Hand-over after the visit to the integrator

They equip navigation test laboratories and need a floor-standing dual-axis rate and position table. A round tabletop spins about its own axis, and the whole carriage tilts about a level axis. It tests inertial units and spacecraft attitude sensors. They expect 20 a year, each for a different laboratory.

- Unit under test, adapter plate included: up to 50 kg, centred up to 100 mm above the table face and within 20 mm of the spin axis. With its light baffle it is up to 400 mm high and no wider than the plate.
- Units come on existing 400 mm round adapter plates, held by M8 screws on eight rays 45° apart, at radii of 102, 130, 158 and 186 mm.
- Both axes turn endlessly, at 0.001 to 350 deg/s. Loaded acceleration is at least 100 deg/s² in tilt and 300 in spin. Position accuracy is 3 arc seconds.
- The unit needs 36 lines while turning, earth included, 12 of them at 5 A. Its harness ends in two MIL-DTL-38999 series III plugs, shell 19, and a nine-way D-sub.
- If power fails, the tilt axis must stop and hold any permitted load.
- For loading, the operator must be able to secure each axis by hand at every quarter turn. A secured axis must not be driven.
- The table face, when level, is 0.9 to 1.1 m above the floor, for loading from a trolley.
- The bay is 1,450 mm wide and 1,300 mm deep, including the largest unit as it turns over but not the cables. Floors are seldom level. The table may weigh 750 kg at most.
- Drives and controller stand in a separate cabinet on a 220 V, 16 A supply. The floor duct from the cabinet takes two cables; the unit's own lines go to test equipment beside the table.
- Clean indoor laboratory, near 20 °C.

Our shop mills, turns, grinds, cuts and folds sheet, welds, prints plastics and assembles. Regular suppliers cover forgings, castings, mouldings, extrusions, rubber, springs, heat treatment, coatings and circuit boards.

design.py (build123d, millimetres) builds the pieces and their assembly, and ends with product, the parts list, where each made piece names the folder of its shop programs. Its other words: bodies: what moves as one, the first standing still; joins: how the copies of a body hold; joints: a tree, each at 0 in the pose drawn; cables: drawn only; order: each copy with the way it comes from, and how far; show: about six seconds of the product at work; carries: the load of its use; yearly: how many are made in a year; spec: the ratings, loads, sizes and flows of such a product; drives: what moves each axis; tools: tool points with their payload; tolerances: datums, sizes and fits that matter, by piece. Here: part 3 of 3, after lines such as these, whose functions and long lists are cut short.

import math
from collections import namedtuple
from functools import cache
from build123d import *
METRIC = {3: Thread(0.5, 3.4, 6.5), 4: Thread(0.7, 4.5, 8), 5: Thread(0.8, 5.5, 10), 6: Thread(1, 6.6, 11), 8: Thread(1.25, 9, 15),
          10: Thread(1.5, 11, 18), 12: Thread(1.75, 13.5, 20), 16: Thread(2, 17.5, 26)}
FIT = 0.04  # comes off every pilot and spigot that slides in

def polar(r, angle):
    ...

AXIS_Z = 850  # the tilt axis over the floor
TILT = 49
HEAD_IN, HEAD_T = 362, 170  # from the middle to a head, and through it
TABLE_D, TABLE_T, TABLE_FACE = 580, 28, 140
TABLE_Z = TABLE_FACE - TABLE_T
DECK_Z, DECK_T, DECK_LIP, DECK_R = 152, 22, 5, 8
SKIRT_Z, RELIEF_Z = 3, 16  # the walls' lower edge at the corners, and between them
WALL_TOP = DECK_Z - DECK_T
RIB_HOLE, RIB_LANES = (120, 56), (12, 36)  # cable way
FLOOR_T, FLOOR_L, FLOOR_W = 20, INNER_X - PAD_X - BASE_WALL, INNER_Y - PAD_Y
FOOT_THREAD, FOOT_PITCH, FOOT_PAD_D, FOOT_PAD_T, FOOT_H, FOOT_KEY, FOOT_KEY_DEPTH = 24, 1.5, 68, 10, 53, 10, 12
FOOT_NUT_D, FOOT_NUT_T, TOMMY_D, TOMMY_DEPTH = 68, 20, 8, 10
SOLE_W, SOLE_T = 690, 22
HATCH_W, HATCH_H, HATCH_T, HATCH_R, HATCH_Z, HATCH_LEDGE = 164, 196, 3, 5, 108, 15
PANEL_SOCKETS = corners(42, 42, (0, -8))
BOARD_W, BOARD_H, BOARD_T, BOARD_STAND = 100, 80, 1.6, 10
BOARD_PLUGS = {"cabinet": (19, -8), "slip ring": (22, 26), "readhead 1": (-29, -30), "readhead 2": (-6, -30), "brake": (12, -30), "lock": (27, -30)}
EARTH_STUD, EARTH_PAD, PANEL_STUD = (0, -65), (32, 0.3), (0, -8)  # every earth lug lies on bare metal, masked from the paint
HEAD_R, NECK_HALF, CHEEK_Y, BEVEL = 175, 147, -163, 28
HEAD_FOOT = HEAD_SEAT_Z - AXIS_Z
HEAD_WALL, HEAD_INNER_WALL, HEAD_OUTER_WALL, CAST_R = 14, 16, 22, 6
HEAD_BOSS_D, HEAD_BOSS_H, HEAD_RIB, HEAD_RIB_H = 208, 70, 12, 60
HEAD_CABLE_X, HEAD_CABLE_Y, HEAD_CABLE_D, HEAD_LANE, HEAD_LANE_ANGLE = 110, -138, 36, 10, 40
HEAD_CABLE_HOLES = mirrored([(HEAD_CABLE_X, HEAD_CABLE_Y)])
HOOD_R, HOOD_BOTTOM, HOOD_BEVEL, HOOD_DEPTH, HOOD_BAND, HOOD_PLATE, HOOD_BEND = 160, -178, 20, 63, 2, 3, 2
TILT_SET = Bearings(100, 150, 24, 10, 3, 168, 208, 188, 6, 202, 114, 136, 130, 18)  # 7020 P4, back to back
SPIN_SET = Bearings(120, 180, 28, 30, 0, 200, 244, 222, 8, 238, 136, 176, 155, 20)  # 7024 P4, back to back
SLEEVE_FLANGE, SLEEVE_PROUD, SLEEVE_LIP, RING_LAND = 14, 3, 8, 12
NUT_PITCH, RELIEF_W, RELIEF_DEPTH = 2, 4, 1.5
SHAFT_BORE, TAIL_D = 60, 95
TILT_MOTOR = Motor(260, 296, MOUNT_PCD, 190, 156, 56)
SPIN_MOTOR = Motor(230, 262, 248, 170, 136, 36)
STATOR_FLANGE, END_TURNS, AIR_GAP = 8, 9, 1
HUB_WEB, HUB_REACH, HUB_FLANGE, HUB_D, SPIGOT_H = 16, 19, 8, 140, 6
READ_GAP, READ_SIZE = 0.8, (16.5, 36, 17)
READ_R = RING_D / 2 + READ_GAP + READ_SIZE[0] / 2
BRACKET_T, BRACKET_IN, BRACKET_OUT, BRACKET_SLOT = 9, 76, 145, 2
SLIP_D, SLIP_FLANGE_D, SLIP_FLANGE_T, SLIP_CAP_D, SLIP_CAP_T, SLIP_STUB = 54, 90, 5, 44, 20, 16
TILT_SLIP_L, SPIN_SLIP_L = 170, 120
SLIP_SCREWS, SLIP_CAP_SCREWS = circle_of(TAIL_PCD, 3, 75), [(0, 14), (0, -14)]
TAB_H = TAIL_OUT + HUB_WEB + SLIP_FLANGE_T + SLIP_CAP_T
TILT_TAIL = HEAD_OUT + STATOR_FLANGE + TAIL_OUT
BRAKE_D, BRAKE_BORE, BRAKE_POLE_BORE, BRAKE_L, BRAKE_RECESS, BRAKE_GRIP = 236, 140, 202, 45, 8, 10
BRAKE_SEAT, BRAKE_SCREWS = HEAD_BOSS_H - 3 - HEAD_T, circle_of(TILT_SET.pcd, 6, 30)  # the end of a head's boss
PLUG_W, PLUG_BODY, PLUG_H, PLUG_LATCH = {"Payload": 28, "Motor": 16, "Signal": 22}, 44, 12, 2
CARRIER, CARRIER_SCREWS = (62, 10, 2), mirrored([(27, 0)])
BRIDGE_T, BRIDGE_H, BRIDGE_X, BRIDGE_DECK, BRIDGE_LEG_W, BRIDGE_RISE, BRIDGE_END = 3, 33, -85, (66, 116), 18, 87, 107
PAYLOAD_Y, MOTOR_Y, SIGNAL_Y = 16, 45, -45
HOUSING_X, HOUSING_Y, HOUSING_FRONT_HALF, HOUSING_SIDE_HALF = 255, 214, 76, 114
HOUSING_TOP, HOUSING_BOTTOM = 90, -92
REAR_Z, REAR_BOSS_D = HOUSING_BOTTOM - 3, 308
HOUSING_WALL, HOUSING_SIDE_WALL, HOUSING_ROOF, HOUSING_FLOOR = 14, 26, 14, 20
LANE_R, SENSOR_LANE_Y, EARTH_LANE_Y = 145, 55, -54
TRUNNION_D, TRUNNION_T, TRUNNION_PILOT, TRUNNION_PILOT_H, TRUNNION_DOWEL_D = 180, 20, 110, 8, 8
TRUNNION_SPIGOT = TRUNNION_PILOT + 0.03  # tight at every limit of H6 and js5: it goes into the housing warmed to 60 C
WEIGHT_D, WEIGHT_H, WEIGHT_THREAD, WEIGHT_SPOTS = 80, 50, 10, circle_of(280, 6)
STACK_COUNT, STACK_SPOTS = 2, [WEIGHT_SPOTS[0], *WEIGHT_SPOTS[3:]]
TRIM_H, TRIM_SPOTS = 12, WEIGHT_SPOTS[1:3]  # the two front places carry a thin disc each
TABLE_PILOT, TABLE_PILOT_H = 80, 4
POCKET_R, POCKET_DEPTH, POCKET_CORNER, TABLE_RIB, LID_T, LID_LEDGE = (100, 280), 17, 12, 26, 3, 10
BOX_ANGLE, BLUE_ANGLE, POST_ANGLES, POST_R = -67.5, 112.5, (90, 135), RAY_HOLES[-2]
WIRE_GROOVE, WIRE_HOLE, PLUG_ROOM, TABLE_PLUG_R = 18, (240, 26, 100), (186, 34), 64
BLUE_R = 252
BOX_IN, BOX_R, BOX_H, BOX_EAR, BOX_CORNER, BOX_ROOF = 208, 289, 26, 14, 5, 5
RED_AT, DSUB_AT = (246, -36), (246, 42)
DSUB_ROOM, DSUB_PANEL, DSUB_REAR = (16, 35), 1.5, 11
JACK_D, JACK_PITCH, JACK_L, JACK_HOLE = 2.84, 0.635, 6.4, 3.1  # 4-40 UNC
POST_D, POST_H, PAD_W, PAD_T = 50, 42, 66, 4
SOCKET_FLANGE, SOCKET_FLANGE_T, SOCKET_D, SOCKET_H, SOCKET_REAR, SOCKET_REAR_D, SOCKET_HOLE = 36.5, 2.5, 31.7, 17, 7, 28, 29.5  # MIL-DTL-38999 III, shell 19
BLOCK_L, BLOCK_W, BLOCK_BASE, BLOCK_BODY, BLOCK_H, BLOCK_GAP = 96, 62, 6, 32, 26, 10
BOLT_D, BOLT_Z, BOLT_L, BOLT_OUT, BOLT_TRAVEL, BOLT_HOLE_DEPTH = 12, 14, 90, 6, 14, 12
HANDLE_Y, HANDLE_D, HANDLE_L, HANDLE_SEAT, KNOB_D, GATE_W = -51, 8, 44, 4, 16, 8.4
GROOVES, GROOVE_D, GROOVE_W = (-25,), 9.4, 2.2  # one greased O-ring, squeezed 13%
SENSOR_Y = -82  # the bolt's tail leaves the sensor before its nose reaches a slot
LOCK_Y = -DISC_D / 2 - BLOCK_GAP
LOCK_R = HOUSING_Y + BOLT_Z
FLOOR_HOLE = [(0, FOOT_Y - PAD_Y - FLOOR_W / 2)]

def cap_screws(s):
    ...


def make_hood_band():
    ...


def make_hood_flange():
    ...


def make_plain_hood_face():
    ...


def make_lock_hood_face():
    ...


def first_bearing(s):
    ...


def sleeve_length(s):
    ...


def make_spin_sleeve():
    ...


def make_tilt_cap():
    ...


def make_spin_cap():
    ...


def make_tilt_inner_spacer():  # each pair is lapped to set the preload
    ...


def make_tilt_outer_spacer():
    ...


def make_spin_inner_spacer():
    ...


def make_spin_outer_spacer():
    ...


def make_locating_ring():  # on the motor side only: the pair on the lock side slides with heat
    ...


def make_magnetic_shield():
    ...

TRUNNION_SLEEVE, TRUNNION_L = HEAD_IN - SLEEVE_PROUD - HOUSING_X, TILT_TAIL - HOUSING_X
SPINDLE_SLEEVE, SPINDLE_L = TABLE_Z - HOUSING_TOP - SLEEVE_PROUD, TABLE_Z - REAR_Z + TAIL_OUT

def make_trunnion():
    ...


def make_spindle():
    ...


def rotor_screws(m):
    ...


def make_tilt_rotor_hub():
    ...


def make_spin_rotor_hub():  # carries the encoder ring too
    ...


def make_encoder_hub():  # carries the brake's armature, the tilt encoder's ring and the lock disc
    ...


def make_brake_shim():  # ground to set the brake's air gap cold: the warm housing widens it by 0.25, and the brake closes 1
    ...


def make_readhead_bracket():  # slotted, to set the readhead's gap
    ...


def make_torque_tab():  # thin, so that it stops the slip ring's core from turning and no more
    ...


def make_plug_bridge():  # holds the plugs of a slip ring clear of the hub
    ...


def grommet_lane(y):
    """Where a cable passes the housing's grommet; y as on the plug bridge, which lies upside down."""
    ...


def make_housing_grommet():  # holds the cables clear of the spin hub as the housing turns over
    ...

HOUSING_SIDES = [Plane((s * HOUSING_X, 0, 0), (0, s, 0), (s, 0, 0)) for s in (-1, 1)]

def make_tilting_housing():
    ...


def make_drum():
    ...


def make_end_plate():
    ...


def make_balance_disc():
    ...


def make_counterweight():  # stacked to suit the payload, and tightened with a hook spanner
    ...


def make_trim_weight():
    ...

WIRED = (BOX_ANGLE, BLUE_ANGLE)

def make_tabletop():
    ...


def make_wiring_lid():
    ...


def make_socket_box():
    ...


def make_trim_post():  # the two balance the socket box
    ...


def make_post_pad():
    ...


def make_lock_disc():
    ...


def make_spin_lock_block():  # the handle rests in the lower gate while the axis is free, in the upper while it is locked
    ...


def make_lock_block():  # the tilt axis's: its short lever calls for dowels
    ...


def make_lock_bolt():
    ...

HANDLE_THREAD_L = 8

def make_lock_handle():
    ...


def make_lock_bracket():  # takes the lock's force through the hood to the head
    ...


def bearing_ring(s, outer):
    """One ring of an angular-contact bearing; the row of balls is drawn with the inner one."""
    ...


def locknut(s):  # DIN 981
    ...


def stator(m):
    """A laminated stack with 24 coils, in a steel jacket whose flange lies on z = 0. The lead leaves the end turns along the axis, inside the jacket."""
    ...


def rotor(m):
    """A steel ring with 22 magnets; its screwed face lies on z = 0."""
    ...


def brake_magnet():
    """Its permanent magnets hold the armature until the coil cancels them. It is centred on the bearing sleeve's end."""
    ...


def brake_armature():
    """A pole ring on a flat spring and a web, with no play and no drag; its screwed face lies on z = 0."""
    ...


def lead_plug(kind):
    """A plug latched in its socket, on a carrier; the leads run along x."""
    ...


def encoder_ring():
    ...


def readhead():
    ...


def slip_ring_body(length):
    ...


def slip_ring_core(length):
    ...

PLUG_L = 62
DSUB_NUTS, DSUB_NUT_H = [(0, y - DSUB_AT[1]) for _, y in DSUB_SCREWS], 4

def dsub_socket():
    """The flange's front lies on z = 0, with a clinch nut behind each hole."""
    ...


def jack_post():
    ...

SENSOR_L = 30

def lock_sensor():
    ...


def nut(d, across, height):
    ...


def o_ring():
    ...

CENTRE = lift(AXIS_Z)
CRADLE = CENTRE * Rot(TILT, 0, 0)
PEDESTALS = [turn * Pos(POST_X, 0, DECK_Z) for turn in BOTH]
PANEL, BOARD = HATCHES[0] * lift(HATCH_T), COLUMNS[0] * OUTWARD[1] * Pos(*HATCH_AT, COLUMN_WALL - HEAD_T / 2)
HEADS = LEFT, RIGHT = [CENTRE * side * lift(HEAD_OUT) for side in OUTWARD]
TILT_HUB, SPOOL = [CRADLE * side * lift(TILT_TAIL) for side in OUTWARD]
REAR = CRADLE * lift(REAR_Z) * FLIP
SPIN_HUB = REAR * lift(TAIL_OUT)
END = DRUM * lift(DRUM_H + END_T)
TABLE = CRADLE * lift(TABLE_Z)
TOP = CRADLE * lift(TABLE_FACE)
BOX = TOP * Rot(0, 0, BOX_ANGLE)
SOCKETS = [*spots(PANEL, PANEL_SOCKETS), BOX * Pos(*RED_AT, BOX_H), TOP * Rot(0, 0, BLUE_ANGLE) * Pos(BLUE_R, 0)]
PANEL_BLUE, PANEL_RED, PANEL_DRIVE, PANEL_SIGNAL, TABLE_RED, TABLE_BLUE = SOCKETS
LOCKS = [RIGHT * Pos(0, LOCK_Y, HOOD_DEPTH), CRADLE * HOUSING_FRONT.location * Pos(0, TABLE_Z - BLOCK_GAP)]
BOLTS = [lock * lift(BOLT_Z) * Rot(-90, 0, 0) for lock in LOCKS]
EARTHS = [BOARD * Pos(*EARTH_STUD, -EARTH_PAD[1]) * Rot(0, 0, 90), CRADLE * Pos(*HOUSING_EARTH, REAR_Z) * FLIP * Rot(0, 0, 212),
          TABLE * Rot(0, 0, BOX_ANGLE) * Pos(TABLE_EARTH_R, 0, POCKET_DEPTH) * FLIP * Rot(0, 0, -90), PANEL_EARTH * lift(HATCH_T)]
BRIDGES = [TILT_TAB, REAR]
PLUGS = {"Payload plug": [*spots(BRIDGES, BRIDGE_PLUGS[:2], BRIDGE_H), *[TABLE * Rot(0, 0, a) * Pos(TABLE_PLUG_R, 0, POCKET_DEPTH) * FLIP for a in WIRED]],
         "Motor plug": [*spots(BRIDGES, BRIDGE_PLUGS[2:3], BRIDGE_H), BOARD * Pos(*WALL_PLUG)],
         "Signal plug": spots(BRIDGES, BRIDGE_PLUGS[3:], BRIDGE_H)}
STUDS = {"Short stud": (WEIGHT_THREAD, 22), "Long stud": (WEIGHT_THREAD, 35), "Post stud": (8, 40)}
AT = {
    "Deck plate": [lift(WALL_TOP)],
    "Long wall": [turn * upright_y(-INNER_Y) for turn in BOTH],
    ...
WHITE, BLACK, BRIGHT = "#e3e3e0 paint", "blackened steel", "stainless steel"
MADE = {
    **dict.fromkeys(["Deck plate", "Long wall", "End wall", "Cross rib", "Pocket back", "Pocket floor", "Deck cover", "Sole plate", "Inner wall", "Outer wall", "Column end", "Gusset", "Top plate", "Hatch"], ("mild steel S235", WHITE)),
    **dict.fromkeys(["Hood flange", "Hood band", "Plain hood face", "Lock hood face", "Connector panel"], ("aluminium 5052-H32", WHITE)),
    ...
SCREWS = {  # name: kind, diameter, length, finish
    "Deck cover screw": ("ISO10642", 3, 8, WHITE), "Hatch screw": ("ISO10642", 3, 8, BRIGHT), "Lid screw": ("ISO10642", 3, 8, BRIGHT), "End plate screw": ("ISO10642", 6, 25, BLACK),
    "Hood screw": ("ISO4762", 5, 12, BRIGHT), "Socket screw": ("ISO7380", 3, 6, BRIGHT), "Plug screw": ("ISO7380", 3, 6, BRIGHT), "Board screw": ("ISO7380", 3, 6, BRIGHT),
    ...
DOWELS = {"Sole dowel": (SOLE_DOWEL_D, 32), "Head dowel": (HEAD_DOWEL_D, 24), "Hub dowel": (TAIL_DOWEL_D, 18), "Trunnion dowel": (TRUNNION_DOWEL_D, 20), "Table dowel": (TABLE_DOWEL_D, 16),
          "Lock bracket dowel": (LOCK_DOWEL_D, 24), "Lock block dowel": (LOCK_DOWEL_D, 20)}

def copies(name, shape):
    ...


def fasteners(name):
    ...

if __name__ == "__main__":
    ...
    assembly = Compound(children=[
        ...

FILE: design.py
        *copies("Tilt bearing outer", bearing_ring(TILT_SET, True)),  # Tilt bearing outer
        *copies("Tilt bearing inner", bearing_ring(TILT_SET, False)),  # Tilt bearing inner
        *copies("Tilt outer spacer", make_tilt_outer_spacer()),  # Tilt outer spacer
        *copies("Tilt inner spacer", make_tilt_inner_spacer()),  # Tilt inner spacer
        *copies("Locating ring", make_locating_ring()),  # Locating ring
        *copies("Tilt cap", make_tilt_cap()),  # Tilt cap
        *fasteners("Tilt cap screw"),  # Tilt cap screw
        *copies("Tilt locknut", locknut(TILT_SET)),  # Tilt locknut
        *copies("Tilt stator", stator(TILT_MOTOR)),  # Tilt stator
        *fasteners("Tilt stator screw"),  # Tilt stator screw
        *copies("Tilt rotor", rotor(TILT_MOTOR)),  # Tilt rotor
        *copies("Tilt rotor hub", make_tilt_rotor_hub()),  # Tilt rotor hub
        *fasteners("Rotor screw"),  # Rotor screw
        *fasteners("Hub dowel"),  # Hub dowel
        *fasteners("Hub screw"),  # Hub screw
        *copies("Brake magnet", brake_magnet()),  # Brake magnet
        *fasteners("Brake screw"),  # Brake screw
        *copies("Brake armature", brake_armature()),  # Brake armature
        *copies("Brake shim", make_brake_shim()),  # Brake shim
        *fasteners("Armature screw"),  # Armature screw
        *copies("Encoder hub", make_encoder_hub()),  # Encoder hub
        *copies("Encoder ring", encoder_ring()),  # Encoder ring
        *fasteners("Encoder ring screw"),  # Encoder ring screw
        *copies("Readhead bracket", make_readhead_bracket()),  # Readhead bracket
        *fasteners("Bracket screw"),  # Bracket screw
        *copies("Readhead", readhead()),  # Readhead
        *fasteners("Readhead screw"),  # Readhead screw
        *copies("Tilt slip ring body", slip_ring_body(TILT_SLIP_L)),  # Tilt slip ring body
        *copies("Tilt slip ring core", slip_ring_core(TILT_SLIP_L)),  # Tilt slip ring core
        *copies("Spin slip ring body", slip_ring_body(SPIN_SLIP_L)),  # Spin slip ring body
        *copies("Spin slip ring core", slip_ring_core(SPIN_SLIP_L)),  # Spin slip ring core
        *fasteners("Slip ring screw"),  # Slip ring screw
        *copies("Torque tab", make_torque_tab()),  # Torque tab
        *fasteners("Tilt tab screw"),  # Tilt tab screw
        *fasteners("Spin tab screw"),  # Spin tab screw
        *fasteners("Slip ring core screw"),  # Slip ring core screw
        *copies("Plug bridge", make_plug_bridge()),  # Plug bridge
        *fasteners("Bridge screw"),  # Bridge screw
        *copies("Payload plug", lead_plug("Payload")),  # Payload plug
        *copies("Motor plug", lead_plug("Motor")),  # Motor plug
        *copies("Signal plug", lead_plug("Signal")),  # Signal plug
        *fasteners("Plug screw"),  # Plug screw
        *copies("Hood flange", make_hood_flange()),  # Hood flange
        *copies("Hood band", make_hood_band()),  # Hood band
        *copies("Plain hood face", make_plain_hood_face()),  # Plain hood face
        *copies("Lock hood face", make_lock_hood_face()),  # Lock hood face
        *fasteners("Hood screw"),  # Hood screw
        *copies("Lock bracket", make_lock_bracket()),  # Lock bracket
        *fasteners("Lock bracket dowel"),  # Lock bracket dowel
        *fasteners("Lock bracket screw"),  # Lock bracket screw
        *copies("Lock disc", make_lock_disc()),  # Lock disc
        *fasteners("Lock disc screw"),  # Lock disc screw
        *copies("Lock block", make_lock_block()),  # Lock block
        *fasteners("Lock block dowel"),  # Lock block dowel
        *copies("Spin lock block", make_spin_lock_block()),  # Spin lock block
        *copies("Lock bolt", make_lock_bolt()),  # Lock bolt
        *copies("Bolt ring", o_ring()),  # Bolt ring
        *copies("Lock handle", make_lock_handle()),  # Lock handle
        *fasteners("Tilt lock screw"),  # Tilt lock screw
        *fasteners("Spin lock screw"),  # Spin lock screw
        *copies("Lock sensor", lock_sensor()),  # Lock sensor
        *copies("Sensor nut", nut(8, 13, 4)),  # Sensor nut
        *copies("Tilting housing", make_tilting_housing()),  # Tilting housing
        *copies("Housing grommet", make_housing_grommet()),  # Housing grommet
        *copies("Trunnion", make_trunnion()),  # Trunnion
        *fasteners("Trunnion dowel"),  # Trunnion dowel
        *fasteners("Trunnion screw"),  # Trunnion screw
        *copies("Spin sleeve", make_spin_sleeve()),  # Spin sleeve
        *fasteners("Spin sleeve screw"),  # Spin sleeve screw
        *copies("Spin bearing outer", bearing_ring(SPIN_SET, True)),  # Spin bearing outer
        *copies("Spin bearing inner", bearing_ring(SPIN_SET, False)),  # Spin bearing inner
        *copies("Spin outer spacer", make_spin_outer_spacer()),  # Spin outer spacer
        *copies("Spin inner spacer", make_spin_inner_spacer()),  # Spin inner spacer
        *copies("Spin cap", make_spin_cap()),  # Spin cap
        *fasteners("Spin cap screw"),  # Spin cap screw
        *copies("Spindle", make_spindle()),  # Spindle
        *copies("Spin locknut", locknut(SPIN_SET)),  # Spin locknut
        *copies("Magnetic shield", make_magnetic_shield()),  # Magnetic shield
        *fasteners("Shield screw"),  # Shield screw
        *copies("Spin stator", stator(SPIN_MOTOR)),  # Spin stator
        *fasteners("Spin stator screw"),  # Spin stator screw
        *copies("Spin rotor", rotor(SPIN_MOTOR)),  # Spin rotor
        *copies("Spin rotor hub", make_spin_rotor_hub()),  # Spin rotor hub
        *copies("Drum", make_drum()),  # Drum
        *fasteners("Drum screw"),  # Drum screw
        *copies("End plate", make_end_plate()),  # End plate
        *fasteners("End plate screw"),  # End plate screw
        *copies("Balance disc", make_balance_disc()),  # Balance disc
        *fasteners("Balance disc screw"),  # Balance disc screw
        *fasteners("Short stud"),  # Short stud
        *fasteners("Long stud"),  # Long stud
        *copies("Counterweight", make_counterweight()),  # Counterweight
        *copies("Trim weight", make_trim_weight()),  # Trim weight
        *copies("Tabletop", make_tabletop()),  # Tabletop
        *fasteners("Table dowel"),  # Table dowel
        *fasteners("Table screw"),  # Table screw
        *copies("Wiring lid", make_wiring_lid()),  # Wiring lid
        *fasteners("Lid screw"),  # Lid screw
        *copies("Socket box", make_socket_box()),  # Socket box
        *fasteners("Socket box screw"),  # Socket box screw
        *copies("Data socket", dsub_socket()),  # Data socket
        *copies("Data socket screw", jack_post()),  # Data socket screw
        *copies("Post pad", make_post_pad()),  # Post pad
        *fasteners("Post stud"),  # Post stud
        *copies("Trim post", make_trim_post()),  # Trim post
    ])


# ================================================================ the product
def names(*pieces):
    return [f"{piece}-{k + 1}" for piece in pieces for k in range(len(AT[piece]))]


def some(piece, *numbers):
    return [f"{piece}-{k}" for k in numbers]


def share(piece, part, parts=2):
    """The copies of a piece that belong to one side, joint or socket."""
    each = len(AT[piece]) // parts
    return names(piece)[part * each:(part + 1) * each]


def point(place, *xyz):
    return [round(v, 3) for v in (place * Pos(*xyz or (0, 0, 0))).position]


def heading(place, *xyz):
    return [round(v, 6) for v in (place * Pos(*xyz)).position - place.position]


def put(copy_names, travel, way=(0, 0, 1), singly=False):
    """Steps of the order: each copy comes from that way in its own coordinates, and those that come alike share a step."""
    steps = {}
    for name in names(copy_names) if isinstance(copy_names, str) else copy_names:
        piece, _, number = name.rpartition("-")
        steps.setdefault((*heading(AT[piece][int(number) - 1], *way), singly and name), []).append(name)
    return [{"put": group, "from": list(key[:3]), "travel": travel} for key, group in steps.items()]


def unit(copy_names, travel, way=(0, 0, 1)):
    return [{**put(copy_names[:1], travel, way)[0], "put": copy_names}]


def built_aside(name, steps, place, travel, way=(0, 0, 1)):
    return [{"group": name, "steps": steps}, {"put": [f"@{name}"], "from": heading(place, *way), "travel": travel}]


BACK = (0, 0, -1)


def base_steps():
    return [{"put": ["Deck plate-1"]}, *[step for piece in ("Long wall", "End wall", "Cross rib", "Pocket back") for step in put(piece, 140, (0, -1, 0))],
            {"put": names("Pocket bevel"), "from": [0, 0, -1], "travel": 70}, *put("Pocket floor", 60, BACK), *put("Levelling foot", 60, BACK),
            *[{"put": share("Foot nut", k), "path": [[0, 0, 25], [0, way * 110, 0]]} for k, way in enumerate((1, -1))]]


def pedestal_steps(k):
    return [{"put": share("Sole plate", k)}, *[step for piece in ("Inner wall", "Column end", "Outer wall", "Gusset") for step in put(share(piece, k), 320, (0, 1, 0))],
            *put(share("Top plate", k), 30)]


def bearing_steps(axis, k, travel):
    """Warmed bearings and their spacers go on the bare shaft, pushed by the inner rings. The outer spacer is clocked true as the locknut closes."""
    pair = [unit([f"{axis} bearing outer-{n}", f"{axis} bearing inner-{n}"], travel) for n in (2 * k + 1, 2 * k + 2)]
    return [*pair[0], *put(some(f"{axis} inner spacer", k + 1), travel), *put(some(f"{axis} outer spacer", k + 1), travel), *pair[1], *put(some(f"{axis} locknut", k + 1), travel)]


def head_steps(k):
    """The cap waits behind the bearings, and the head slides over their outer rings; grease keeps the locating rings on cap and lip.
    The head is then swung round to bring each cap screw over the housing's roof, where a long straight bit reaches it."""
    near, far = (put(some("Locating ring", 1), 200), put(some("Locating ring", 2), 90, BACK)) if k == 0 else ([], [])
    head, side = [{"put": share("Head", k)}, *put(share("Tilt sleeve", k), 90, BACK), *put(share("Tilt sleeve screw", k), 35), *far], ("left", "right")[k]
    screws = [{"put": [screw], "path": [heading(HEADS[k], 0, 0, -30), heading(HEADS[k], 3 * x, 3 * y, 0)]} for screw, (x, y) in zip(share("Tilt cap screw", k), cap_screws(TILT_SET))]
    return [*put(share("Tilt cap", k), 200), *near, *bearing_steps("Tilt", k, 200), *built_aside(f"{side} head", head, HEADS[k], 220), *screws]


def with_screws(plugs):
    return [*plugs, *[screw for plug in plugs for screw in share("Plug screw", names(*PLUGS).index(plug), len(names(*PLUGS)))]]


def plug_steps(plugs, travel=30):
    return [*put(plugs, travel), *put(with_screws(plugs)[len(plugs):], travel)]


def bridge_plugs(k):
    return [*share("Payload plug", k, 3), *share("Motor plug", k, 3), *share("Signal plug", k)]

def brake_steps():
    """The shim is ground to the depth measured from the trunnion's end to the poles, and the coil is live while the armature goes in."""
    hub = [{"put": ["Encoder hub-1"]}, *put("Brake shim", 20, BACK), *put("Brake armature", 20, BACK), *put("Armature screw", 30)]
    return [*put("Brake magnet", 130), *put("Brake screw", 130), *put(some("Hub dowel", 2), 20), *built_aside("encoder hub", hub, SPOOL, 90), *put(share("Hub screw", 1, 3), 70)]


def rotor_steps(axis, k, hub, place):
    steps = [{"put": [f"{axis} rotor hub-1"]}, *put(f"{axis} rotor", 70, BACK), *put(share("Rotor screw", k), 50)]
    return [*put(some("Hub dowel", hub + 1), 20), *built_aside(f"{axis} rotor", steps, place, 110), *put(share("Hub screw", hub, 3), 35)]


def encoder_steps(k):
    return [*put(share("Encoder ring", k), 60), *put(share("Encoder ring screw", k), 60), *put(share("Readhead bracket", k), 60), *put(share("Bracket screw", k), 30),
            *put(share("Readhead", k), 40), *put(share("Readhead screw", k), 35)]


def slip_ring_steps(axis, k):
    return [*unit(names(f"{axis} slip ring body", f"{axis} slip ring core"), 190), *put(share("Slip ring screw", k), 30), *put(share("Torque tab", k), 60),
            *put(f"{axis} tab screw", 50), *put(share("Slip ring core screw", k), 15), *put(share("Plug bridge", k), 60), *put(share("Bridge screw", k), 50), *plug_steps(bridge_plugs(k))]


def lock_steps(axis, k, block):
    bolt = built_aside(f"{axis} bolt", [{"put": share("Lock bolt", k)}, *put(share("Bolt ring", k), 40, singly=True)], BOLTS[k], 100)
    return [*built_aside(f"{axis} lock", [{"put": [block]}, *bolt, *put(share("Lock handle", k), 30)], LOCKS[k], 40), *put(f"{axis} lock screw", 40)]


def sensor_steps(k):
    return [*put(share("Lock sensor", k), 40), *put(share("Sensor nut", k), 15)]


def earth_steps(k, travel):
    return [step for name in (f"Earth lug-{k + 1}", f"Earth washer-{k + 1}", names("Earth screw", "Earth nut")[k]) for step in put([name], travel)]


def socket_steps(k, name):
    return [*put([name], 30), *put(share("Socket screw", k, len(SOCKETS)), 25)]


def gimbal_steps():
    """The trunnions go into the warm, empty housing. The lock sensor's lead is laid to the hand hole through the open bores."""
    spindle = [{"put": ["Spindle-1"]}, *put("Spin cap", 220), *bearing_steps("Spin", 0, 200)]
    return [{"put": ["Tilting housing-1"]}, *put("Trunnion dowel", 20), *put("Trunnion", 20), *put("Trunnion screw", 45), *sensor_steps(1),
            *put("Spin sleeve", 110, BACK), *put("Spin sleeve screw", 35), *built_aside("spindle", spindle, CRADLE, 230), *put("Spin cap screw", 30),
            *put("Magnetic shield", 120), *put("Shield screw", 120), *put("Spin stator", 80), *put("Spin stator screw", 30),
            *rotor_steps("Spin", 1, 2, SPIN_HUB), *encoder_steps(1), *slip_ring_steps("Spin", 1), *head_steps(0), *head_steps(1)]


def hood_steps(k, face):
    return built_aside(f"{face} hood", [{"put": share("Hood flange", k)}, *put(share("Hood band", k), 20), *put(f"{face} hood face", 20)], HEADS[k], 100)


def table_steps():
    box = [{"put": ["Socket box-1"]}, *socket_steps(4, "Payload socket-3"), *put("Data socket", 40, BACK), *put("Data socket screw", 15)]
    return [{"put": ["Tabletop-1"]}, *built_aside("socket box", box, BOX, 30), *put("Socket box screw", 40), *socket_steps(5, "Payload socket-4"), *earth_steps(2, 30),
            *plug_steps(share("Payload plug", 2, 3)), *put("Wiring lid", 15, BACK), *put("Lid screw", 15)]


def panel_steps():
    sockets = ["Payload socket-1", "Payload socket-2", "Drive socket-1", "Signal socket-1"]
    return [{"put": ["Connector panel-1"]}, *put("Earth stud", 15, BACK), *earth_steps(3, 15), *[step for k, name in enumerate(sockets) for step in socket_steps(k, name)]]


ORDER = [
    {"group": "base", "steps": base_steps()}, {"put": ["@base"]},
    *put("Sole dowel", 20), *built_aside("left pedestal", pedestal_steps(0), PEDESTALS[0], 40), *built_aside("right pedestal", pedestal_steps(1), PEDESTALS[1], 40), *put("Sole bolt", 55),
    # The empty heads are tried on first, with a mandrel through both sleeves. The shims are ground and the pedestals swivelled until it turns
    # freely; then the sole bolts are tightened, and the heads lifted off by a sling through their bores.
    *put("Head dowel", 20), *put("Head shim", 20),
    # The gimbal hangs in two slings round its trunnions, with the heads plumb. Their bearings square them within the dowels' play.
    {"group": "gimbal", "steps": gimbal_steps()}, {"put": ["@gimbal"], "from": [0, 0, 1], "travel": 200}, *put("Head bolt", 50),
    # The tilt slip ring's plugs go down the trunnion ahead of it, and are taken out through the hand hole to the bridge in the drum.
    *put("Tilt stator", 100), *put("Tilt stator screw", 30), *rotor_steps("Tilt", 0, 0, TILT_HUB), *slip_ring_steps("Tilt", 0), *brake_steps(), *encoder_steps(0),
    *put("Lock bracket dowel", 20), *put("Lock bracket", 70), *put("Lock bracket screw", 80),
    *put("Lock block dowel", 20), *sensor_steps(0), *put("Lock disc", 20), *put("Lock disc screw", 40),
    *put("Head grommet", 20), *put("Rib grommet", 20, BACK), *put("Housing grommet", 20, BACK), *earth_steps(1, 30), *put("Deck cover", 20), *put("Deck cover screw", 15),
    *put("Table dowel", 20), *built_aside("table", table_steps(), TABLE, 40), *put("Table screw", 45), *put("Post stud", 20), *put("Post pad", 35), *put("Trim post", 35),
    *put("Drum", 60), *put("Drum screw", 130),
    *built_aside("end plate", [{"put": ["End plate-1"]}, *put("Balance disc", 20, BACK, singly=True), *put("Balance disc screw", 50)], END, 60), *put("End plate screw", 30),
    *[step for k in range(STACK_COUNT) for piece in ("Long stud", "Counterweight") for step in put(share(piece, k, STACK_COUNT), 40)], *put("Short stud", 20), *put("Trim weight", 20),
    *hood_steps(0, "Plain"), *hood_steps(1, "Lock"), *put("Hood screw", 70), *lock_steps("Tilt", 0, "Lock block-1"), *lock_steps("Spin", 1, "Spin lock block-1"),
    *put("Board standoff", 170), *earth_steps(0, 170), *plug_steps(some("Motor plug", 3), 170), *put("Interface board", 170), *put("Board screw", 170),
    *built_aside("panel", panel_steps(), PANEL, 30), *put("Hatch", 20), *put("Hatch screw", 15), *put("Red cap", 15), *put("Blue cap", 15),
    *[step for k in (1, 2) for step in unit([f"Cable plug-{k}", f"Plug collar-{k}"], 25)],
]

WELDS = [  # MIG fillets on the steel, TIG on the hoods; the outside is dressed flush
    *[("Deck plate-1", wall) for wall in names("Long wall", "End wall", "Cross rib", "Pocket back")],
    *[(long, cross) for long in names("Long wall") for cross in names("End wall", "Cross rib")],
    *[(f"Pocket {piece}-{k}", f"{wall}-{side}") for k, side in zip((1, 2, 3, 4), (2, 1, 1, 2)) for piece in ("back", "floor") for wall in ("End wall", "Cross rib")],
    *[(f"Pocket floor-{k + 1}", strip) for k in range(4) for strip in share("Pocket bevel", k, 4)],
    *[(f"{plate}-{k + 1}", wall) for k in (0, 1) for plate in ("Sole plate", "Top plate") for piece in ("Inner wall", "Outer wall", "Column end") for wall in share(piece, k)],
    *[(f"{wall}-{k + 1}", end) for k in (0, 1) for wall in ("Inner wall", "Outer wall") for end in share("Column end", k)],
    *[(other, gusset) for k in range(4) for gusset in share("Gusset", k, 4) for other in (f"Column end-{k + 1}", f"Sole plate-{k // 2 + 1}")],
    ("Hood flange-1", "Hood band-1"), ("Hood flange-2", "Hood band-2"), ("Plain hood face-1", "Hood band-1"), ("Lock hood face-1", "Hood band-2"),
]
PRESSED = [*[("Deck plate-1", pin) for pin in names("Sole dowel")], *[(f"Top plate-{k + 1}", pin) for k in (0, 1) for pin in share("Head dowel", k)],
           *zip(names("Trunnion", "Spindle"), names("Hub dowel")), *[("Tilting housing-1", pin) for pin in names("Trunnion dowel", "Trunnion")], ("Spindle-1", "Table dowel-1"),
           *[("Head-2", pin) for pin in names("Lock bracket dowel")], *[("Lock bracket-1", pin) for pin in names("Lock block dowel")], ("Connector panel-1", "Earth stud-1"),
           *zip(names("Cross rib", "Tilting housing"), names("Rib grommet", "Housing grommet")), *[(f"Head-{k + 1}", plug) for k in (0, 1) for plug in share("Head grommet", k)],
           ("Red cap-1", "Payload socket-2"), ("Red cap-2", "Payload socket-3"), ("Blue cap-1", "Payload socket-1"), ("Blue cap-2", "Payload socket-4")]


def thread(male, d, pitch, start, end, at=(0, 0)):
    return {"male": male, "d": d, "pitch": pitch, "from": [*at, start], "to": [*at, end]}


def bought(name, finish, material, grams, *threads):
    return {"bought": name, "finish": finish, "material": material, "grams": grams, **({"threads": list(threads)} if threads else {})}


def bought_socket(contacts, *threads):
    return bought(f"flange socket MIL-DTL-38999 III shell 19, {contacts}", "#1b1b1d paint", "aluminium", 32, *threads)


def bought_motor(axis, m, rating, stator_grams, rotor_grams):
    name = f"frameless brushless torque motor {m.od} x {m.stack + 2 * END_TURNS}, {rating}, with thermistor"
    return {f"{axis} stator": {**bought(name, "steel", "steel", stator_grams), "inside": "copper"},
            f"{axis} rotor": bought(name, "steel", "steel", rotor_grams, *[thread(False, 5, 0.8, 0, -12, p) for p in rotor_screws(m)])}


def bought_slip_ring(axis, ways, grams):
    name, top = f"capsule slip ring, {ways} ways, gold contacts, 2 A and 5 A", SLIP_FLANGE_T + SLIP_CAP_T
    return {f"{axis} slip ring body": bought(name, "#1b1b1d paint", "aluminium", grams),
            f"{axis} slip ring core": bought(name, "brass", "brass", 250, *[thread(False, 3, 0.5, top, top - 8, p) for p in SLIP_CAP_SCREWS])}


def bought_bearings(axis, s, size, grams, nut_grams):
    name = f"angular-contact ball bearing {size} P4, {s.bore} x {s.od} x {s.width}"
    return {f"{axis} bearing outer": bought(name, "steel", "bearing steel 100Cr6", grams / 2), f"{axis} bearing inner": bought(name, "steel", "bearing steel 100Cr6", grams / 2),
            f"{axis} locknut": bought(f"precision locknut M{s.bore}x{NUT_PITCH} with locking screw", BLACK, "steel", nut_grams, thread(False, s.bore, NUT_PITCH, 0, s.nut_t))}


COUPLING = thread(True, SOCKET_D, 2.54, SOCKET_H, SOCKET_H - 11)
PLUG = "cable plug MIL-DTL-38999 III shell 19, with strain relief"
HOLDING_BRAKE = f"permanent-magnet holding brake {BRAKE_D}, 160 N m, on without power, released by 24 V 36 W"
PIECES = {
    **{name: {"folder": name.lower().replace(" ", "_"), "material": material, "finish": finish} for name, (material, finish) in MADE.items()},
    **{name: {"bought": f"{kind} M{d}x{length}", "finish": finish} for name, (kind, d, length, finish) in SCREWS.items()},
    **{name: {"bought": f"ISO2338 {d}x{length}"} for name, (d, length) in DOWELS.items()},
    **{name: {"bought": f"ROD M{d}x{length}"} for name, (d, length) in STUDS.items()},
    **bought_bearings("Tilt", TILT_SET, 7020, 1250, 700), **bought_bearings("Spin", SPIN_SET, 7024, 2100, 1080),
    **bought_slip_ring("Tilt", 60, 750), **bought_slip_ring("Spin", 36, 520),
    **bought_motor("Tilt", TILT_MOTOR, "65 N m, 130 N m peak, 5 A, 10 A peak", 10500, 3900), **bought_motor("Spin", SPIN_MOTOR, "32.5 N m, 65 N m peak, 3.5 A, 7 A peak", 5800, 2200),
    "Brake magnet": bought(HOLDING_BRAKE, BLACK, "steel", 8500), "Brake armature": bought(HOLDING_BRAKE, "steel", "steel", 3000),
    **{f"{kind} plug": bought(f"keyed latching plug and socket, {ways}, on a screw-down carrier", "black plastic", "PA6", grams)
       for kind, ways, grams in (("Payload", "18 ways 5 A", 16), ("Motor", "6 ways 13 A 600 V", 12), ("Signal", "14 ways 5 A", 13))},
    "Encoder ring": bought("optical absolute angle encoder ring 150, 26 bit", BRIGHT, "stainless steel", 620),
    "Readhead": bought("optical encoder readhead, BiSS-C, 5 V 0.25 A", "#2b4a8c paint", "aluminium", 18),
    "Lock sensor": bought("inductive proximity sensor M8x1, flush, 2 mm, PNP normally open, 24 V", "nickel", "brass", 12, thread(True, 8, 1, 0, -SENSOR_L)),
    "Sensor nut": {"bought": "ISO4035 M8x1"}, "Earth nut": {"bought": "ISO4032 M4"}, "Earth stud": {"bought": "STUD M4x10", "finish": WHITE},
    "Bolt ring": {"bought": f"ORING {GROOVE_D}x1.5", "material": "rubber NBR"},
    "Payload socket": bought_socket("32 contacts 7.5 A"), "Drive socket": bought_socket("11 contacts 13 A", COUPLING), "Signal socket": bought_socket("32 contacts 7.5 A, keyed A", COUPLING),
    "Red cap": bought("dust cap, shell 19, red", "#d0251c plastic", "LDPE", 5), "Blue cap": bought("dust cap, shell 19, blue", "#1479d8 plastic", "LDPE", 5),
    "Cable plug": bought(PLUG, "#17361f paint", "aluminium", 95, thread(False, SOCKET_D, 2.54, -10, 0)), "Plug collar": bought(PLUG, "#d8453c plastic", "PA6", 3),
    "Data socket": bought("D-sub socket, 9 ways, with 4-40 clinch nuts", "nickel", "steel", 8, *[thread(False, JACK_D, JACK_PITCH, 0, -DSUB_NUT_H, p) for p in DSUB_NUTS]),
    "Data socket screw": bought("D-sub jack post 4-40 UNC", "nickel", "brass", 1, thread(True, JACK_D, JACK_PITCH, 0, -JACK_L)),
    "Board standoff": bought("hexagon standoff M3x10, male and female", "brass", "brass", 2, thread(True, 3, 0.5, 0, -5), thread(False, 3, 0.5, BOARD_STAND, BOARD_STAND - 7)),
    "Earth lug": bought("ring terminal M4, 1.5 mm2", "tin", "copper", 1), "Earth washer": bought("toothed lock washer DIN 6797 A 4.3", "zinc steel", "spring steel", 0.1),
}
for piece, planned in {
    "Levelling foot": thread(True, FOOT_THREAD, FOOT_PITCH, FOOT_H, FOOT_PAD_T + 3), "Foot nut": thread(False, FOOT_THREAD, FOOT_PITCH, 0, FOOT_NUT_T),
    "Pocket floor": thread(False, FOOT_THREAD, FOOT_PITCH, 0, FLOOR_T, FLOOR_HOLE[0]), "Lock handle": thread(True, 5, 0.8, -HANDLE_THREAD_L, -1.5),
    "Counterweight": thread(False, WEIGHT_THREAD, METRIC[WEIGHT_THREAD].pitch, 0, WEIGHT_H), "Trim post": thread(False, 8, METRIC[8].pitch, 0, POST_H),
    "Trim weight": thread(False, WEIGHT_THREAD, METRIC[WEIGHT_THREAD].pitch, 0, TRIM_H),
    "Lock bolt": {"male": False, "d": 5, "pitch": 0.8, "from": [-HANDLE_SEAT, 0, HANDLE_Y], "to": [BOLT_D / 2, 0, HANDLE_Y]},
}.items():
    PIECES[piece]["threads"] = [planned]

SPINNING = [*names("Spindle", "Spin bearing inner", "Spin inner spacer", "Spin locknut", "Spin rotor", "Spin rotor hub", "Spin slip ring body", "Tabletop", "Table dowel", "Table screw", "Wiring lid", "Lid screw",
                   "Socket box", "Socket box screw", "Data socket", "Data socket screw", "Post pad", "Post stud", "Trim post"),
            *[n for piece in ("Rotor screw", "Encoder ring", "Encoder ring screw", "Slip ring screw", "Payload socket", "Red cap", "Blue cap") for n in share(piece, 1)],
            *[n for piece in ("Hub dowel", "Hub screw", "Socket screw") for n in share(piece, 2, 3)], "Earth lug-3", "Earth washer-3", "Earth screw-3", *with_screws(share("Payload plug", 2, 3))]
TILTING = [*names("Tilting housing", "Trunnion", "Trunnion dowel", "Trunnion screw", "Tilt bearing inner", "Tilt inner spacer", "Tilt locknut", "Tilt rotor", "Tilt rotor hub", "Encoder hub", "Lock disc",
                  "Lock disc screw", "Tilt slip ring body", "Spin sleeve", "Spin sleeve screw", "Spin bearing outer", "Spin outer spacer", "Spin cap", "Spin cap screw", "Magnetic shield", "Shield screw",
                  "Spin stator", "Spin stator screw", "Spin slip ring core", "Spin tab screw", "Spin lock block", "Spin lock screw", "Drum", "Drum screw", "End plate", "End plate screw", "Short stud",
                  "Long stud", "Counterweight", "Trim weight", "Housing grommet", "Balance disc", "Balance disc screw", "Brake armature", "Brake shim", "Armature screw"),
           *[n for piece in ("Rotor screw", "Encoder ring", "Encoder ring screw", "Slip ring screw") for n in share(piece, 0)],
           *[n for piece in ("Readhead bracket", "Bracket screw", "Readhead", "Readhead screw", "Torque tab", "Slip ring core screw", "Lock sensor", "Sensor nut", "Plug bridge", "Bridge screw")
             for n in share(piece, 1)],
           "Earth lug-2", "Earth washer-2", "Earth screw-2", *with_screws(bridge_plugs(1)),
           *[n for piece in ("Hub dowel", "Hub screw") for k in (0, 1) for n in share(piece, k, 3)]]


def lock_joint(k, name, on_body, after):
    """The handle swings out of its gate, and the bolt then slides into its slot. The O-ring's drag keeps it where it is put."""
    return {"name": name, "type": "turn-slide", "on": on_body, "moves": f"{name} bolt", "at": point(BOLTS[k]), "axis": heading(BOLTS[k], 0, 0, 1),
            "range": {"slide": [0, BOLT_TRAVEL], "turn": [0, 90]}, "after": after, "holds_by": [share("Bolt ring", k)[0], ("Lock block-1", "Spin lock block-1")[k]]}


def route(place, *points):
    return [Vector(point(place, *p)) for p in points]


def cable(body, d, points, finish="black rubber"):
    """A cable along straight runs, joined by bends of a little over three diameters' radius."""
    ways = [(b - a).normalized() for a, b in zip(points, points[1:])]
    through = [(points[0], ways[0])]
    for corner, before, after in zip(points[1:], ways, ways[1:]):
        reach = 3.3 * d * math.tan(math.radians(before.get_angle(after)) / 2)
        through += [(corner - before * reach, before), (corner + after * reach, after)]
    through.append((points[-1], ways[-1]))
    kept = [(p, w) for (p, w), (q, _) in zip(through, [*through[1:], (Vector(0, 0, -1000), None)]) if (p - q).length > 2]
    return {"d": d, "finish": finish, "through": [[body, [round(v, 2) for v in p], [round(v, 4) for v in w]] for p, w in kept]}


def in_grommet(side, way):
    """The outer (1), middle (0) or inner (-1) way through one of a head's grommets."""
    u, v = polar(way * HEAD_LANE, HEAD_LANE_ANGLE)
    return (side * (HEAD_CABLE_X + u), HEAD_CABLE_Y + v)


def to_hood_plug(start, lane, way, y):
    """Up the left pedestal and neck, out through a grommet, and in to the plug at y on the bridge."""
    hole, level = in_grommet(math.copysign(1, -y), way), STATOR_FLANGE + PLUG_LEVEL
    return [*start, *route(LEFT, (hole[0], -400, lane), (*hole, lane), (*hole, level), (-y, hole[1], level), (-y, PLUG_OUT, level))]


def from_plug(k, y, *rest):
    return route(BRIDGES[k], (PLUG_IN, y, PLUG_LEVEL), *rest)


def from_panel(x, y, lane, *more):
    """In from a socket, then a loop to the side, which lets the panel be drawn out to reach the board."""
    return route(LEFT, (x, y, -SOCKET_REAR), (x, y, lane), *[(math.copysign(u, x), v, lane) for u, v in more])


def to_lug(k):
    return route(EARTHS[k], (0, -30, 2), (0, -15, 2))


def from_board(plug, lane, *more):
    x, y = BOARD_PLUGS[plug]
    return [*route(BOARD, (x, y, BOARD_STAND + BOARD_T)), *route(LEFT, (x, y + BOARD_Y, lane), *more)]


def across_base(plug, lane, y, *rest):
    """From the board down through the deck, through both cross ribs and up the right pedestal; y is the lane in the base."""
    low = (WALL_TOP + RELIEF_Z) / 2 - AXIS_Z
    x = BOARD_PLUGS[plug][0]
    return [*from_board(plug, lane, (x, -650, lane), (-y, -710, lane), (-y, low, lane)), *route(RIGHT, (y, low, -90), (y, -600, -90), *rest)]


def from_tilt_slip_ring(y, z, lane_y):
    """Down the trunnion's bore, and across to over a way of the housing's grommet."""
    return route(CRADLE, (TILT_SLIP_L - TILT_TAIL - HUB_WEB, y, z), (HOUSING_SIDE_WALL - HOUSING_X, y, z), (*grommet_lane(lane_y), z))


def to_drum_plug(y):
    return route(REAR, (grommet_lane(y)[0], y, PLUG_LEVEL), (PLUG_OUT, y, PLUG_LEVEL))


def service_loop(angle):
    """A turn and a half in the spindle's bore: with the table lifted 130 on eye bolts and blocks, a hand reaches the plugs."""
    place, r, low, rise, turn = TABLE * Rot(0, 0, angle), 20, SPIN_SLIP_L - SPINDLE_L - HUB_WEB, 9, 88
    coil = [(180, low, 0), *[(230 + k * turn, low + 24 + k * rise, 75) for k in range(6)]]
    lead = cable("table", 6, route(place, (r, 0, -12), (r, 0, TABLE_LEVEL), (TABLE_PLUG_R - PLUG_BODY / 2, 0, TABLE_LEVEL)))
    turns = [place * Rot(0, 0, a) * Pos(r, 0, z) * Rot(-lean, 0, 0) for a, z, lean in coil]
    return {**lead, "through": [*[["table", point(t), heading(t, 0, 0, 1)] for t in turns], *lead["through"]]}


def from_table_plug(angle, y, *rest):
    return route(TABLE * Rot(0, 0, angle), (TABLE_PLUG_R + PLUG_BODY / 2, y, TABLE_LEVEL), (140, y, TABLE_LEVEL), *rest)


PLUG_MIDDLE = CARRIER[2] + PLUG_H / 2
PLUG_LEVEL, TABLE_LEVEL, PLUG_OUT, PLUG_IN = BRIDGE_H + PLUG_MIDDLE, POCKET_DEPTH - PLUG_MIDDLE, BRIDGE_X - PLUG_BODY / 2, BRIDGE_X + PLUG_BODY / 2
CORE_LEVEL = TAB_H - 6
BOARD_Y = DECK_Z + SOLE_T + HATCH_Z - AXIS_Z
READ_LEVEL, READ_END = BRACKET_T + READ_SIZE[2] / 2 + 1, READ_SIZE[1] / 2
HIGH, LOW = [BOARD_Y + y for _, y in PANEL_SOCKETS[1:3]]

# Rails, all from the control cabinet (220 V, 16 A):
#   tilt drive, 3 phases, 150 V bus, 5 A, 10 A peak: drive socket (13 A contacts) -> plug behind the panel -> tilt stator
#   spin drive, 3 phases, 150 V bus, 3.5 A, 7 A peak: drive socket -> plug in the hood -> tilt slip ring (two 5 A ways a phase) -> plug in the drum -> spin stator
#   brake, 24 V, 1.5 A, from the tilt drive's brake output through the safety relay: signal socket -> interface board -> brake magnet
#   24 V, 0.5 A: signal socket -> fuse on the interface board -> both lock sensors; each one's relay closes the two enable loops of its own drive only
#   5 V, 1 A, made on the board: four readheads, two of them through the tilt slip ring; their data pass through the board to the drives
#   earth: drive socket -> stud on the panel, and lug in the left pedestal; tilt slip ring -> lug on the housing; spin slip ring -> lug on the table;
#     each motor's cable has an earth core to its stator's jacket, which is screwed to bare metal, and its thermistor's pair
#   payload, 36 ways, 12 of 5 A (one is the table's earth) and 24 of 2 A: red and blue panel sockets -> both slip rings -> red, blue and D-sub sockets on the table
# The stop button, or an open enable loop, stops the axis under power, drops the brake and takes the torque off 0.3 s later; a trip or a power cut drops
# the brake at once. To lock the tilt axis, the drive parks it on the brake at a slot, so the bolt goes in and out unloaded.
# Balance: as drawn, the weights stand for 57 N m of payload (6 N m lie to the rear), so any load from none to 50 kg centred 100 over the face
# leaves at most 61 N m, for a motor of 65 and a brake of 160. Six stacks of two, three and four weights balance 75, 114 and 158 N m; one balance
# disc and no weights balance the bare table. Weights are changed with the tilt axis locked.
CABLES = [
    *[cable("frame", 14, route(s, (0, 0, SOCKET_H + PLUG_L), (0, 0, 190), (0, 7 - AXIS_Z - LOW, 290), (0, 7 - AXIS_Z - LOW, 360))) for s in (PANEL_DRIVE, PANEL_SIGNAL)],
    # in the left pedestal
    cable("frame", 8, [*from_panel(-36, LOW + 3, -88, (140, LOW + 3)), *route(PLUGS["Motor plug"][2], (-140, 0, PLUG_MIDDLE), (-PLUG_BODY / 2, 0, PLUG_MIDDLE))], "orange rubber"),
    cable("frame", 8, [*route(PLUGS["Motor plug"][2], (PLUG_BODY / 2, 0, PLUG_MIDDLE), (60, 0, PLUG_MIDDLE)),
                       *route(LEFT, (60, -410, -103), (0, -300, -103), (0, -110, -103), (0, -110, 1 - TILT_MOTOR.stack - 2 * END_TURNS))], "orange rubber"),
    cable("frame", 7, to_hood_plug(from_panel(-47, LOW + 3, -66, (140, LOW + 3), (140, -460)), -66, 1, MOTOR_Y), "orange rubber"),
    cable("frame", 3, [*route(LEFT, (-44, LOW - 7, -SOCKET_REAR), (-44, LOW - 7, -100), (-130, LOW - 7, -115), (-130, LOW - 27, -140), (60, LOW - 27, -140),
                              (60, BOARD_Y + EARTH_STUD[1], -158)), *to_lug(0)], "green rubber"),
    cable("frame", 3, [*route(LEFT, (-38, LOW - 7, -SOCKET_REAR), (-38, LOW - 7, -30), (0, LOW - 7, -30), (0, LOW - 7, -HATCH_T - 2)), *to_lug(3)], "green rubber"),
    *[cable("frame", 7, to_hood_plug(from_panel(42 * s, HIGH, -50, (90, HIGH), (90, HIGH - 60), (140, HIGH - 60), (140, -460)), -50, -1, -PAYLOAD_Y * s)) for s in (-1, 1)],
    cable("frame", 8, from_board("cabinet", -85, (140, BOARD_Y + BOARD_PLUGS["cabinet"][1], -85), (140, LOW - 15, -85), (42, LOW, -60), (42, LOW, -SOCKET_REAR)), "grey rubber"),
    cable("frame", 6, to_hood_plug(from_board("slip ring", -105, (BOARD_PLUGS["slip ring"][0], -490, -105)), -88, 1, SIGNAL_Y), "grey rubber"),
    # across to the right head
    *[cable("frame", 5, across_base(plug, -105, RIB_LANES[1] * s, (x, -420, -90), (x, y, -90), (x, y, READ_LEVEL), (READ_R * s, -60, READ_LEVEL), (READ_R * s, -READ_END, READ_LEVEL)), "grey rubber")
      for plug, s, (x, y) in zip(("readhead 1", "readhead 2"), (1, -1), HEAD_CABLE_HOLES)],
    cable("frame", 4, across_base("brake", -118, RIB_LANES[0], (0, -420, -120), (0, -112, -120), (0, -112, BRAKE_SEAT))),
    cable("frame", 4, across_base("lock", -118, -RIB_LANES[0], (in_grommet(-1, -1)[0], -420, -60), (*in_grommet(-1, -1), -60), (*in_grommet(-1, -1), 16), (-55, -168, 8), (0, -168, 6),
                                  (0, LOCK_Y + SENSOR_Y, 26), (0, LOCK_Y + SENSOR_Y, HOOD_DEPTH + BOLT_Z - BOLT_D / 2 - 1 - SENSOR_L)), "grey rubber"),
    # from the bridges to the slip rings' cores
    *[cable(body, 7, from_plug(k, y, (-52, y, PLUG_LEVEL), (-30, y / 2, CORE_LEVEL), (-20.5, y / 2, CORE_LEVEL))) for k, body in enumerate(("frame", "cradle")) for y in (PAYLOAD_Y, -PAYLOAD_Y)],
    *[cable("frame", d, from_plug(0, y, (-20, y, PLUG_LEVEL), (-9, math.copysign(20, y), CORE_LEVEL)), finish) for d, y, finish in ((7, MOTOR_Y, "orange rubber"), (6, SIGNAL_Y, "grey rubber"))],
    # in the housing and the drum
    *[cable("cradle", 7, [*from_tilt_slip_ring(-y, 0, y), *to_drum_plug(y)]) for y in (PAYLOAD_Y, -PAYLOAD_Y)],
    *[cable("cradle", d, [*from_tilt_slip_ring(-y / 5, 12, y), *to_drum_plug(y)], finish) for d, y, finish in ((7, MOTOR_Y, "orange rubber"), (6, SIGNAL_Y, "grey rubber"))],
    cable("cradle", 3, [*from_tilt_slip_ring(0, 21, EARTH_LANE_Y), *route(CRADLE, (*grommet_lane(EARTH_LANE_Y), REAR_Z - 6)), to_lug(1)[1]], "green rubber"),
    cable("cradle", 7, from_plug(1, MOTOR_Y, (-37, MOTOR_Y, PLUG_LEVEL), (-37, 94, PLUG_LEVEL), (-37, 94, -STATOR_FLANGE - 1)), "orange rubber"),
    cable("cradle", 5, from_plug(1, SIGNAL_Y - 6, (-44, SIGNAL_Y - 6, PLUG_LEVEL), (-44, -READ_R, READ_LEVEL), (-READ_END, -READ_R, READ_LEVEL)), "grey rubber"),
    cable("cradle", 5, from_plug(1, SIGNAL_Y + 6, (-44, SIGNAL_Y + 6, PLUG_LEVEL), (-44, -18, 54), (-48, 50, 54), (-50, READ_R, READ_LEVEL), (-READ_END, READ_R, READ_LEVEL)), "grey rubber"),
    cable("cradle", 4, [*from_plug(1, SIGNAL_Y, (-47, SIGNAL_Y, PLUG_LEVEL), (-47, SIGNAL_Y, 70), (grommet_lane(SENSOR_LANE_Y)[0], SENSOR_LANE_Y, 70)),
                        *route(CRADLE, (*grommet_lane(SENSOR_LANE_Y), -45), (-175, -70, -30),
                               *[(x, y, TABLE_Z - BLOCK_GAP + SENSOR_Y) for x, y in ((-130, -120), (-60, -152), (0, -152), (0, SENSOR_L - LOCK_R + BOLT_D / 2 + 1))])], "grey rubber"),
    # in the spindle and the table
    *[service_loop(angle) for angle in WIRED],
    cable("table", 5, from_table_plug(BOX_ANGLE, -5, (200, RED_AT[1], TABLE_LEVEL), (*RED_AT, TABLE_LEVEL), (*RED_AT, TABLE_T + BOX_H - SOCKET_REAR))),
    cable("table", 5, from_table_plug(BOX_ANGLE, 5, (200, DSUB_AT[1], TABLE_LEVEL), (*DSUB_AT, TABLE_LEVEL), (*DSUB_AT, TABLE_T + BOX_H - DSUB_PANEL - DSUB_REAR))),
    cable("table", 4.5, from_table_plug(BLUE_ANGLE, 0, (200, 0, 5.8), (BLUE_R, 0, 5.8), (BLUE_R, 0, TABLE_T - SOCKET_REAR + 0.5))),
    cable("table", 3, [*from_table_plug(BOX_ANGLE, 0), *to_lug(2)], "green rubber"),
]


def close_fit(at, d, size="H7", position=0.02):
    return {"at": at, "d": d, "size": size, "position": position, "ra": 0.8}


def true_face(at, place=0.006):
    """A face that aims an axis: it is ground in one holding with its bore or journal."""
    return {"at": at, "place": place, "ra": 0.4}


def sleeve_fits(s):
    middle = sleeve_length(s) / 2
    return {"datums": [[s.flange_d / 2 - 2, 0, SLEEVE_FLANGE], [(s.sleeve_d - FIT) / 2, 0, middle]],
            "features": [close_fit([0, 0, middle], s.od, "H6", 0.01), close_fit([0, 0, middle], s.sleeve_d - FIT, "js6", 0.01), true_face([s.od / 2 - 3, 0, sleeve_length(s) - SLEEVE_LIP])]}


def shaft_fits(s, sleeve_z, length, spigot):
    shoulder = sleeve_z + first_bearing(s)
    return {"datums": [[spigot / 2 + 5, 0, 0], [s.bore / 2, 0, shoulder + s.width]],
            "features": [close_fit([0, 0, shoulder + s.width], s.bore, "js5", 0.01), close_fit([0, 0, -2], spigot, "js5", 0.015), close_fit([0, 0, length - 5], TAIL_D - FIT, "js6"),
                         true_face([s.bore / 2 + 3, 0, shoulder])]}


TOLERANCES = {
    "Tilt sleeve": sleeve_fits(TILT_SET), "Spin sleeve": sleeve_fits(SPIN_SET),
    "Trunnion": shaft_fits(TILT_SET, TRUNNION_SLEEVE, TRUNNION_L, TRUNNION_SPIGOT),
    "Spindle": shaft_fits(SPIN_SET, SPINDLE_SLEEVE, SPINDLE_L, TABLE_PILOT - FIT),
    "Tilting housing": {"datums": [[SPIN_SET.flange_d / 2 - 2, 0, HOUSING_TOP + SLEEVE_PROUD - SLEEVE_FLANGE], [SPIN_SET.sleeve_d / 2, 0, HOUSING_TOP / 2]],
                        "features": [close_fit([0, 0, HOUSING_TOP / 2], SPIN_SET.sleeve_d), close_fit([0, 0, REAR_Z + HOUSING_FLOOR - 5], SPIN_MOTOR.od),
                                     *[close_fit(point(side.location, 0, 0, -5), TRUNNION_PILOT, "H6") for side in HOUSING_SIDES],
                                     *[true_face(point(side.location, TRUNNION_PILOT / 2 + 5, 0, 0), 0.011) for side in HOUSING_SIDES]]},
    "Head": {"datums": [[NECK_HALF, HEAD_FOOT, -HEAD_T / 2], [TILT_SET.sleeve_d / 2, 0, HEAD_BOSS_H / 2 - HEAD_T]],
             "features": [close_fit([0, 0, HEAD_BOSS_H / 2 - HEAD_T], TILT_SET.sleeve_d), close_fit([0, 0, -HEAD_OUTER_WALL / 2], TILT_MOTOR.od),
                          true_face([TILT_SET.flange_d / 2 - 2, 0, SLEEVE_FLANGE - SLEEVE_PROUD - HEAD_T], 0.011)]},
    "Tabletop": {"datums": [[TABLE_PILOT / 2 + 10, 0, 0], [0, TABLE_PILOT / 2, 2]],
                 "features": [close_fit([0, 0, 2], TABLE_PILOT, position=0.03), {"at": [0, 0, TABLE_T], "place": 0.01}]},
}

product = {
    "name": "Dual-axis rate and position table",
    "yearly": 20,
    "pieces": PIECES,
    "bodies": {"frame": ["Deck plate-1"], "cradle": TILTING, "table": SPINNING,
               **{f"{axis} lock bolt": [n for piece in ("Lock bolt", "Bolt ring", "Lock handle") for n in share(piece, k)] for k, axis in enumerate(("tilt", "spin"))}},
    "joins": [*[[a, b, "weld"] for a, b in WELDS], *[[a, b, "press"] for a, b in PRESSED]],
    "joints": [
        {"name": "tilt", "type": "hinge", "on": "frame", "moves": "cradle", "at": point(CENTRE), "axis": [1, 0, 0]},
        {"name": "spin", "type": "hinge", "on": "cradle", "moves": "table", "at": point(CENTRE), "axis": heading(CRADLE, 0, 0, 1)},
        lock_joint(0, "tilt lock", "frame", {"tilt": -TILT, "tilt lock.turn": 90}),
        lock_joint(1, "spin lock", "cradle", {"spin lock.turn": 90}),
    ],
    "drives": [{"joint": "tilt", "by": ["Tilt stator-1", "Tilt rotor-1"], "rated": 65, "peak": 130, "speed": 350, "brake": True},
               {"joint": "spin", "by": ["Spin stator-1", "Spin rotor-1"], "rated": 32.5, "peak": 65, "speed": 350}],
    "tools": [{"on": "Tabletop-1", "at": point(TOP), "payload_kg": 50}],
    "tolerances": TOLERANCES,
    "carries": [{"on": ["Tabletop-1"], "newtons": 500}],
    "cables": CABLES,
    "order": ORDER,
    "show": [{"move": {"tilt": -TILT}, "seconds": 0.8}, {"move": {"spin": 360}, "seconds": 1.5}, {"move": {"tilt": 90 - TILT}, "seconds": 0.8},
             {"move": {"tilt": 360, "spin": 1080}, "seconds": 3.5}],
    "spec": {"grams": 600000, "watts": 1200},
}
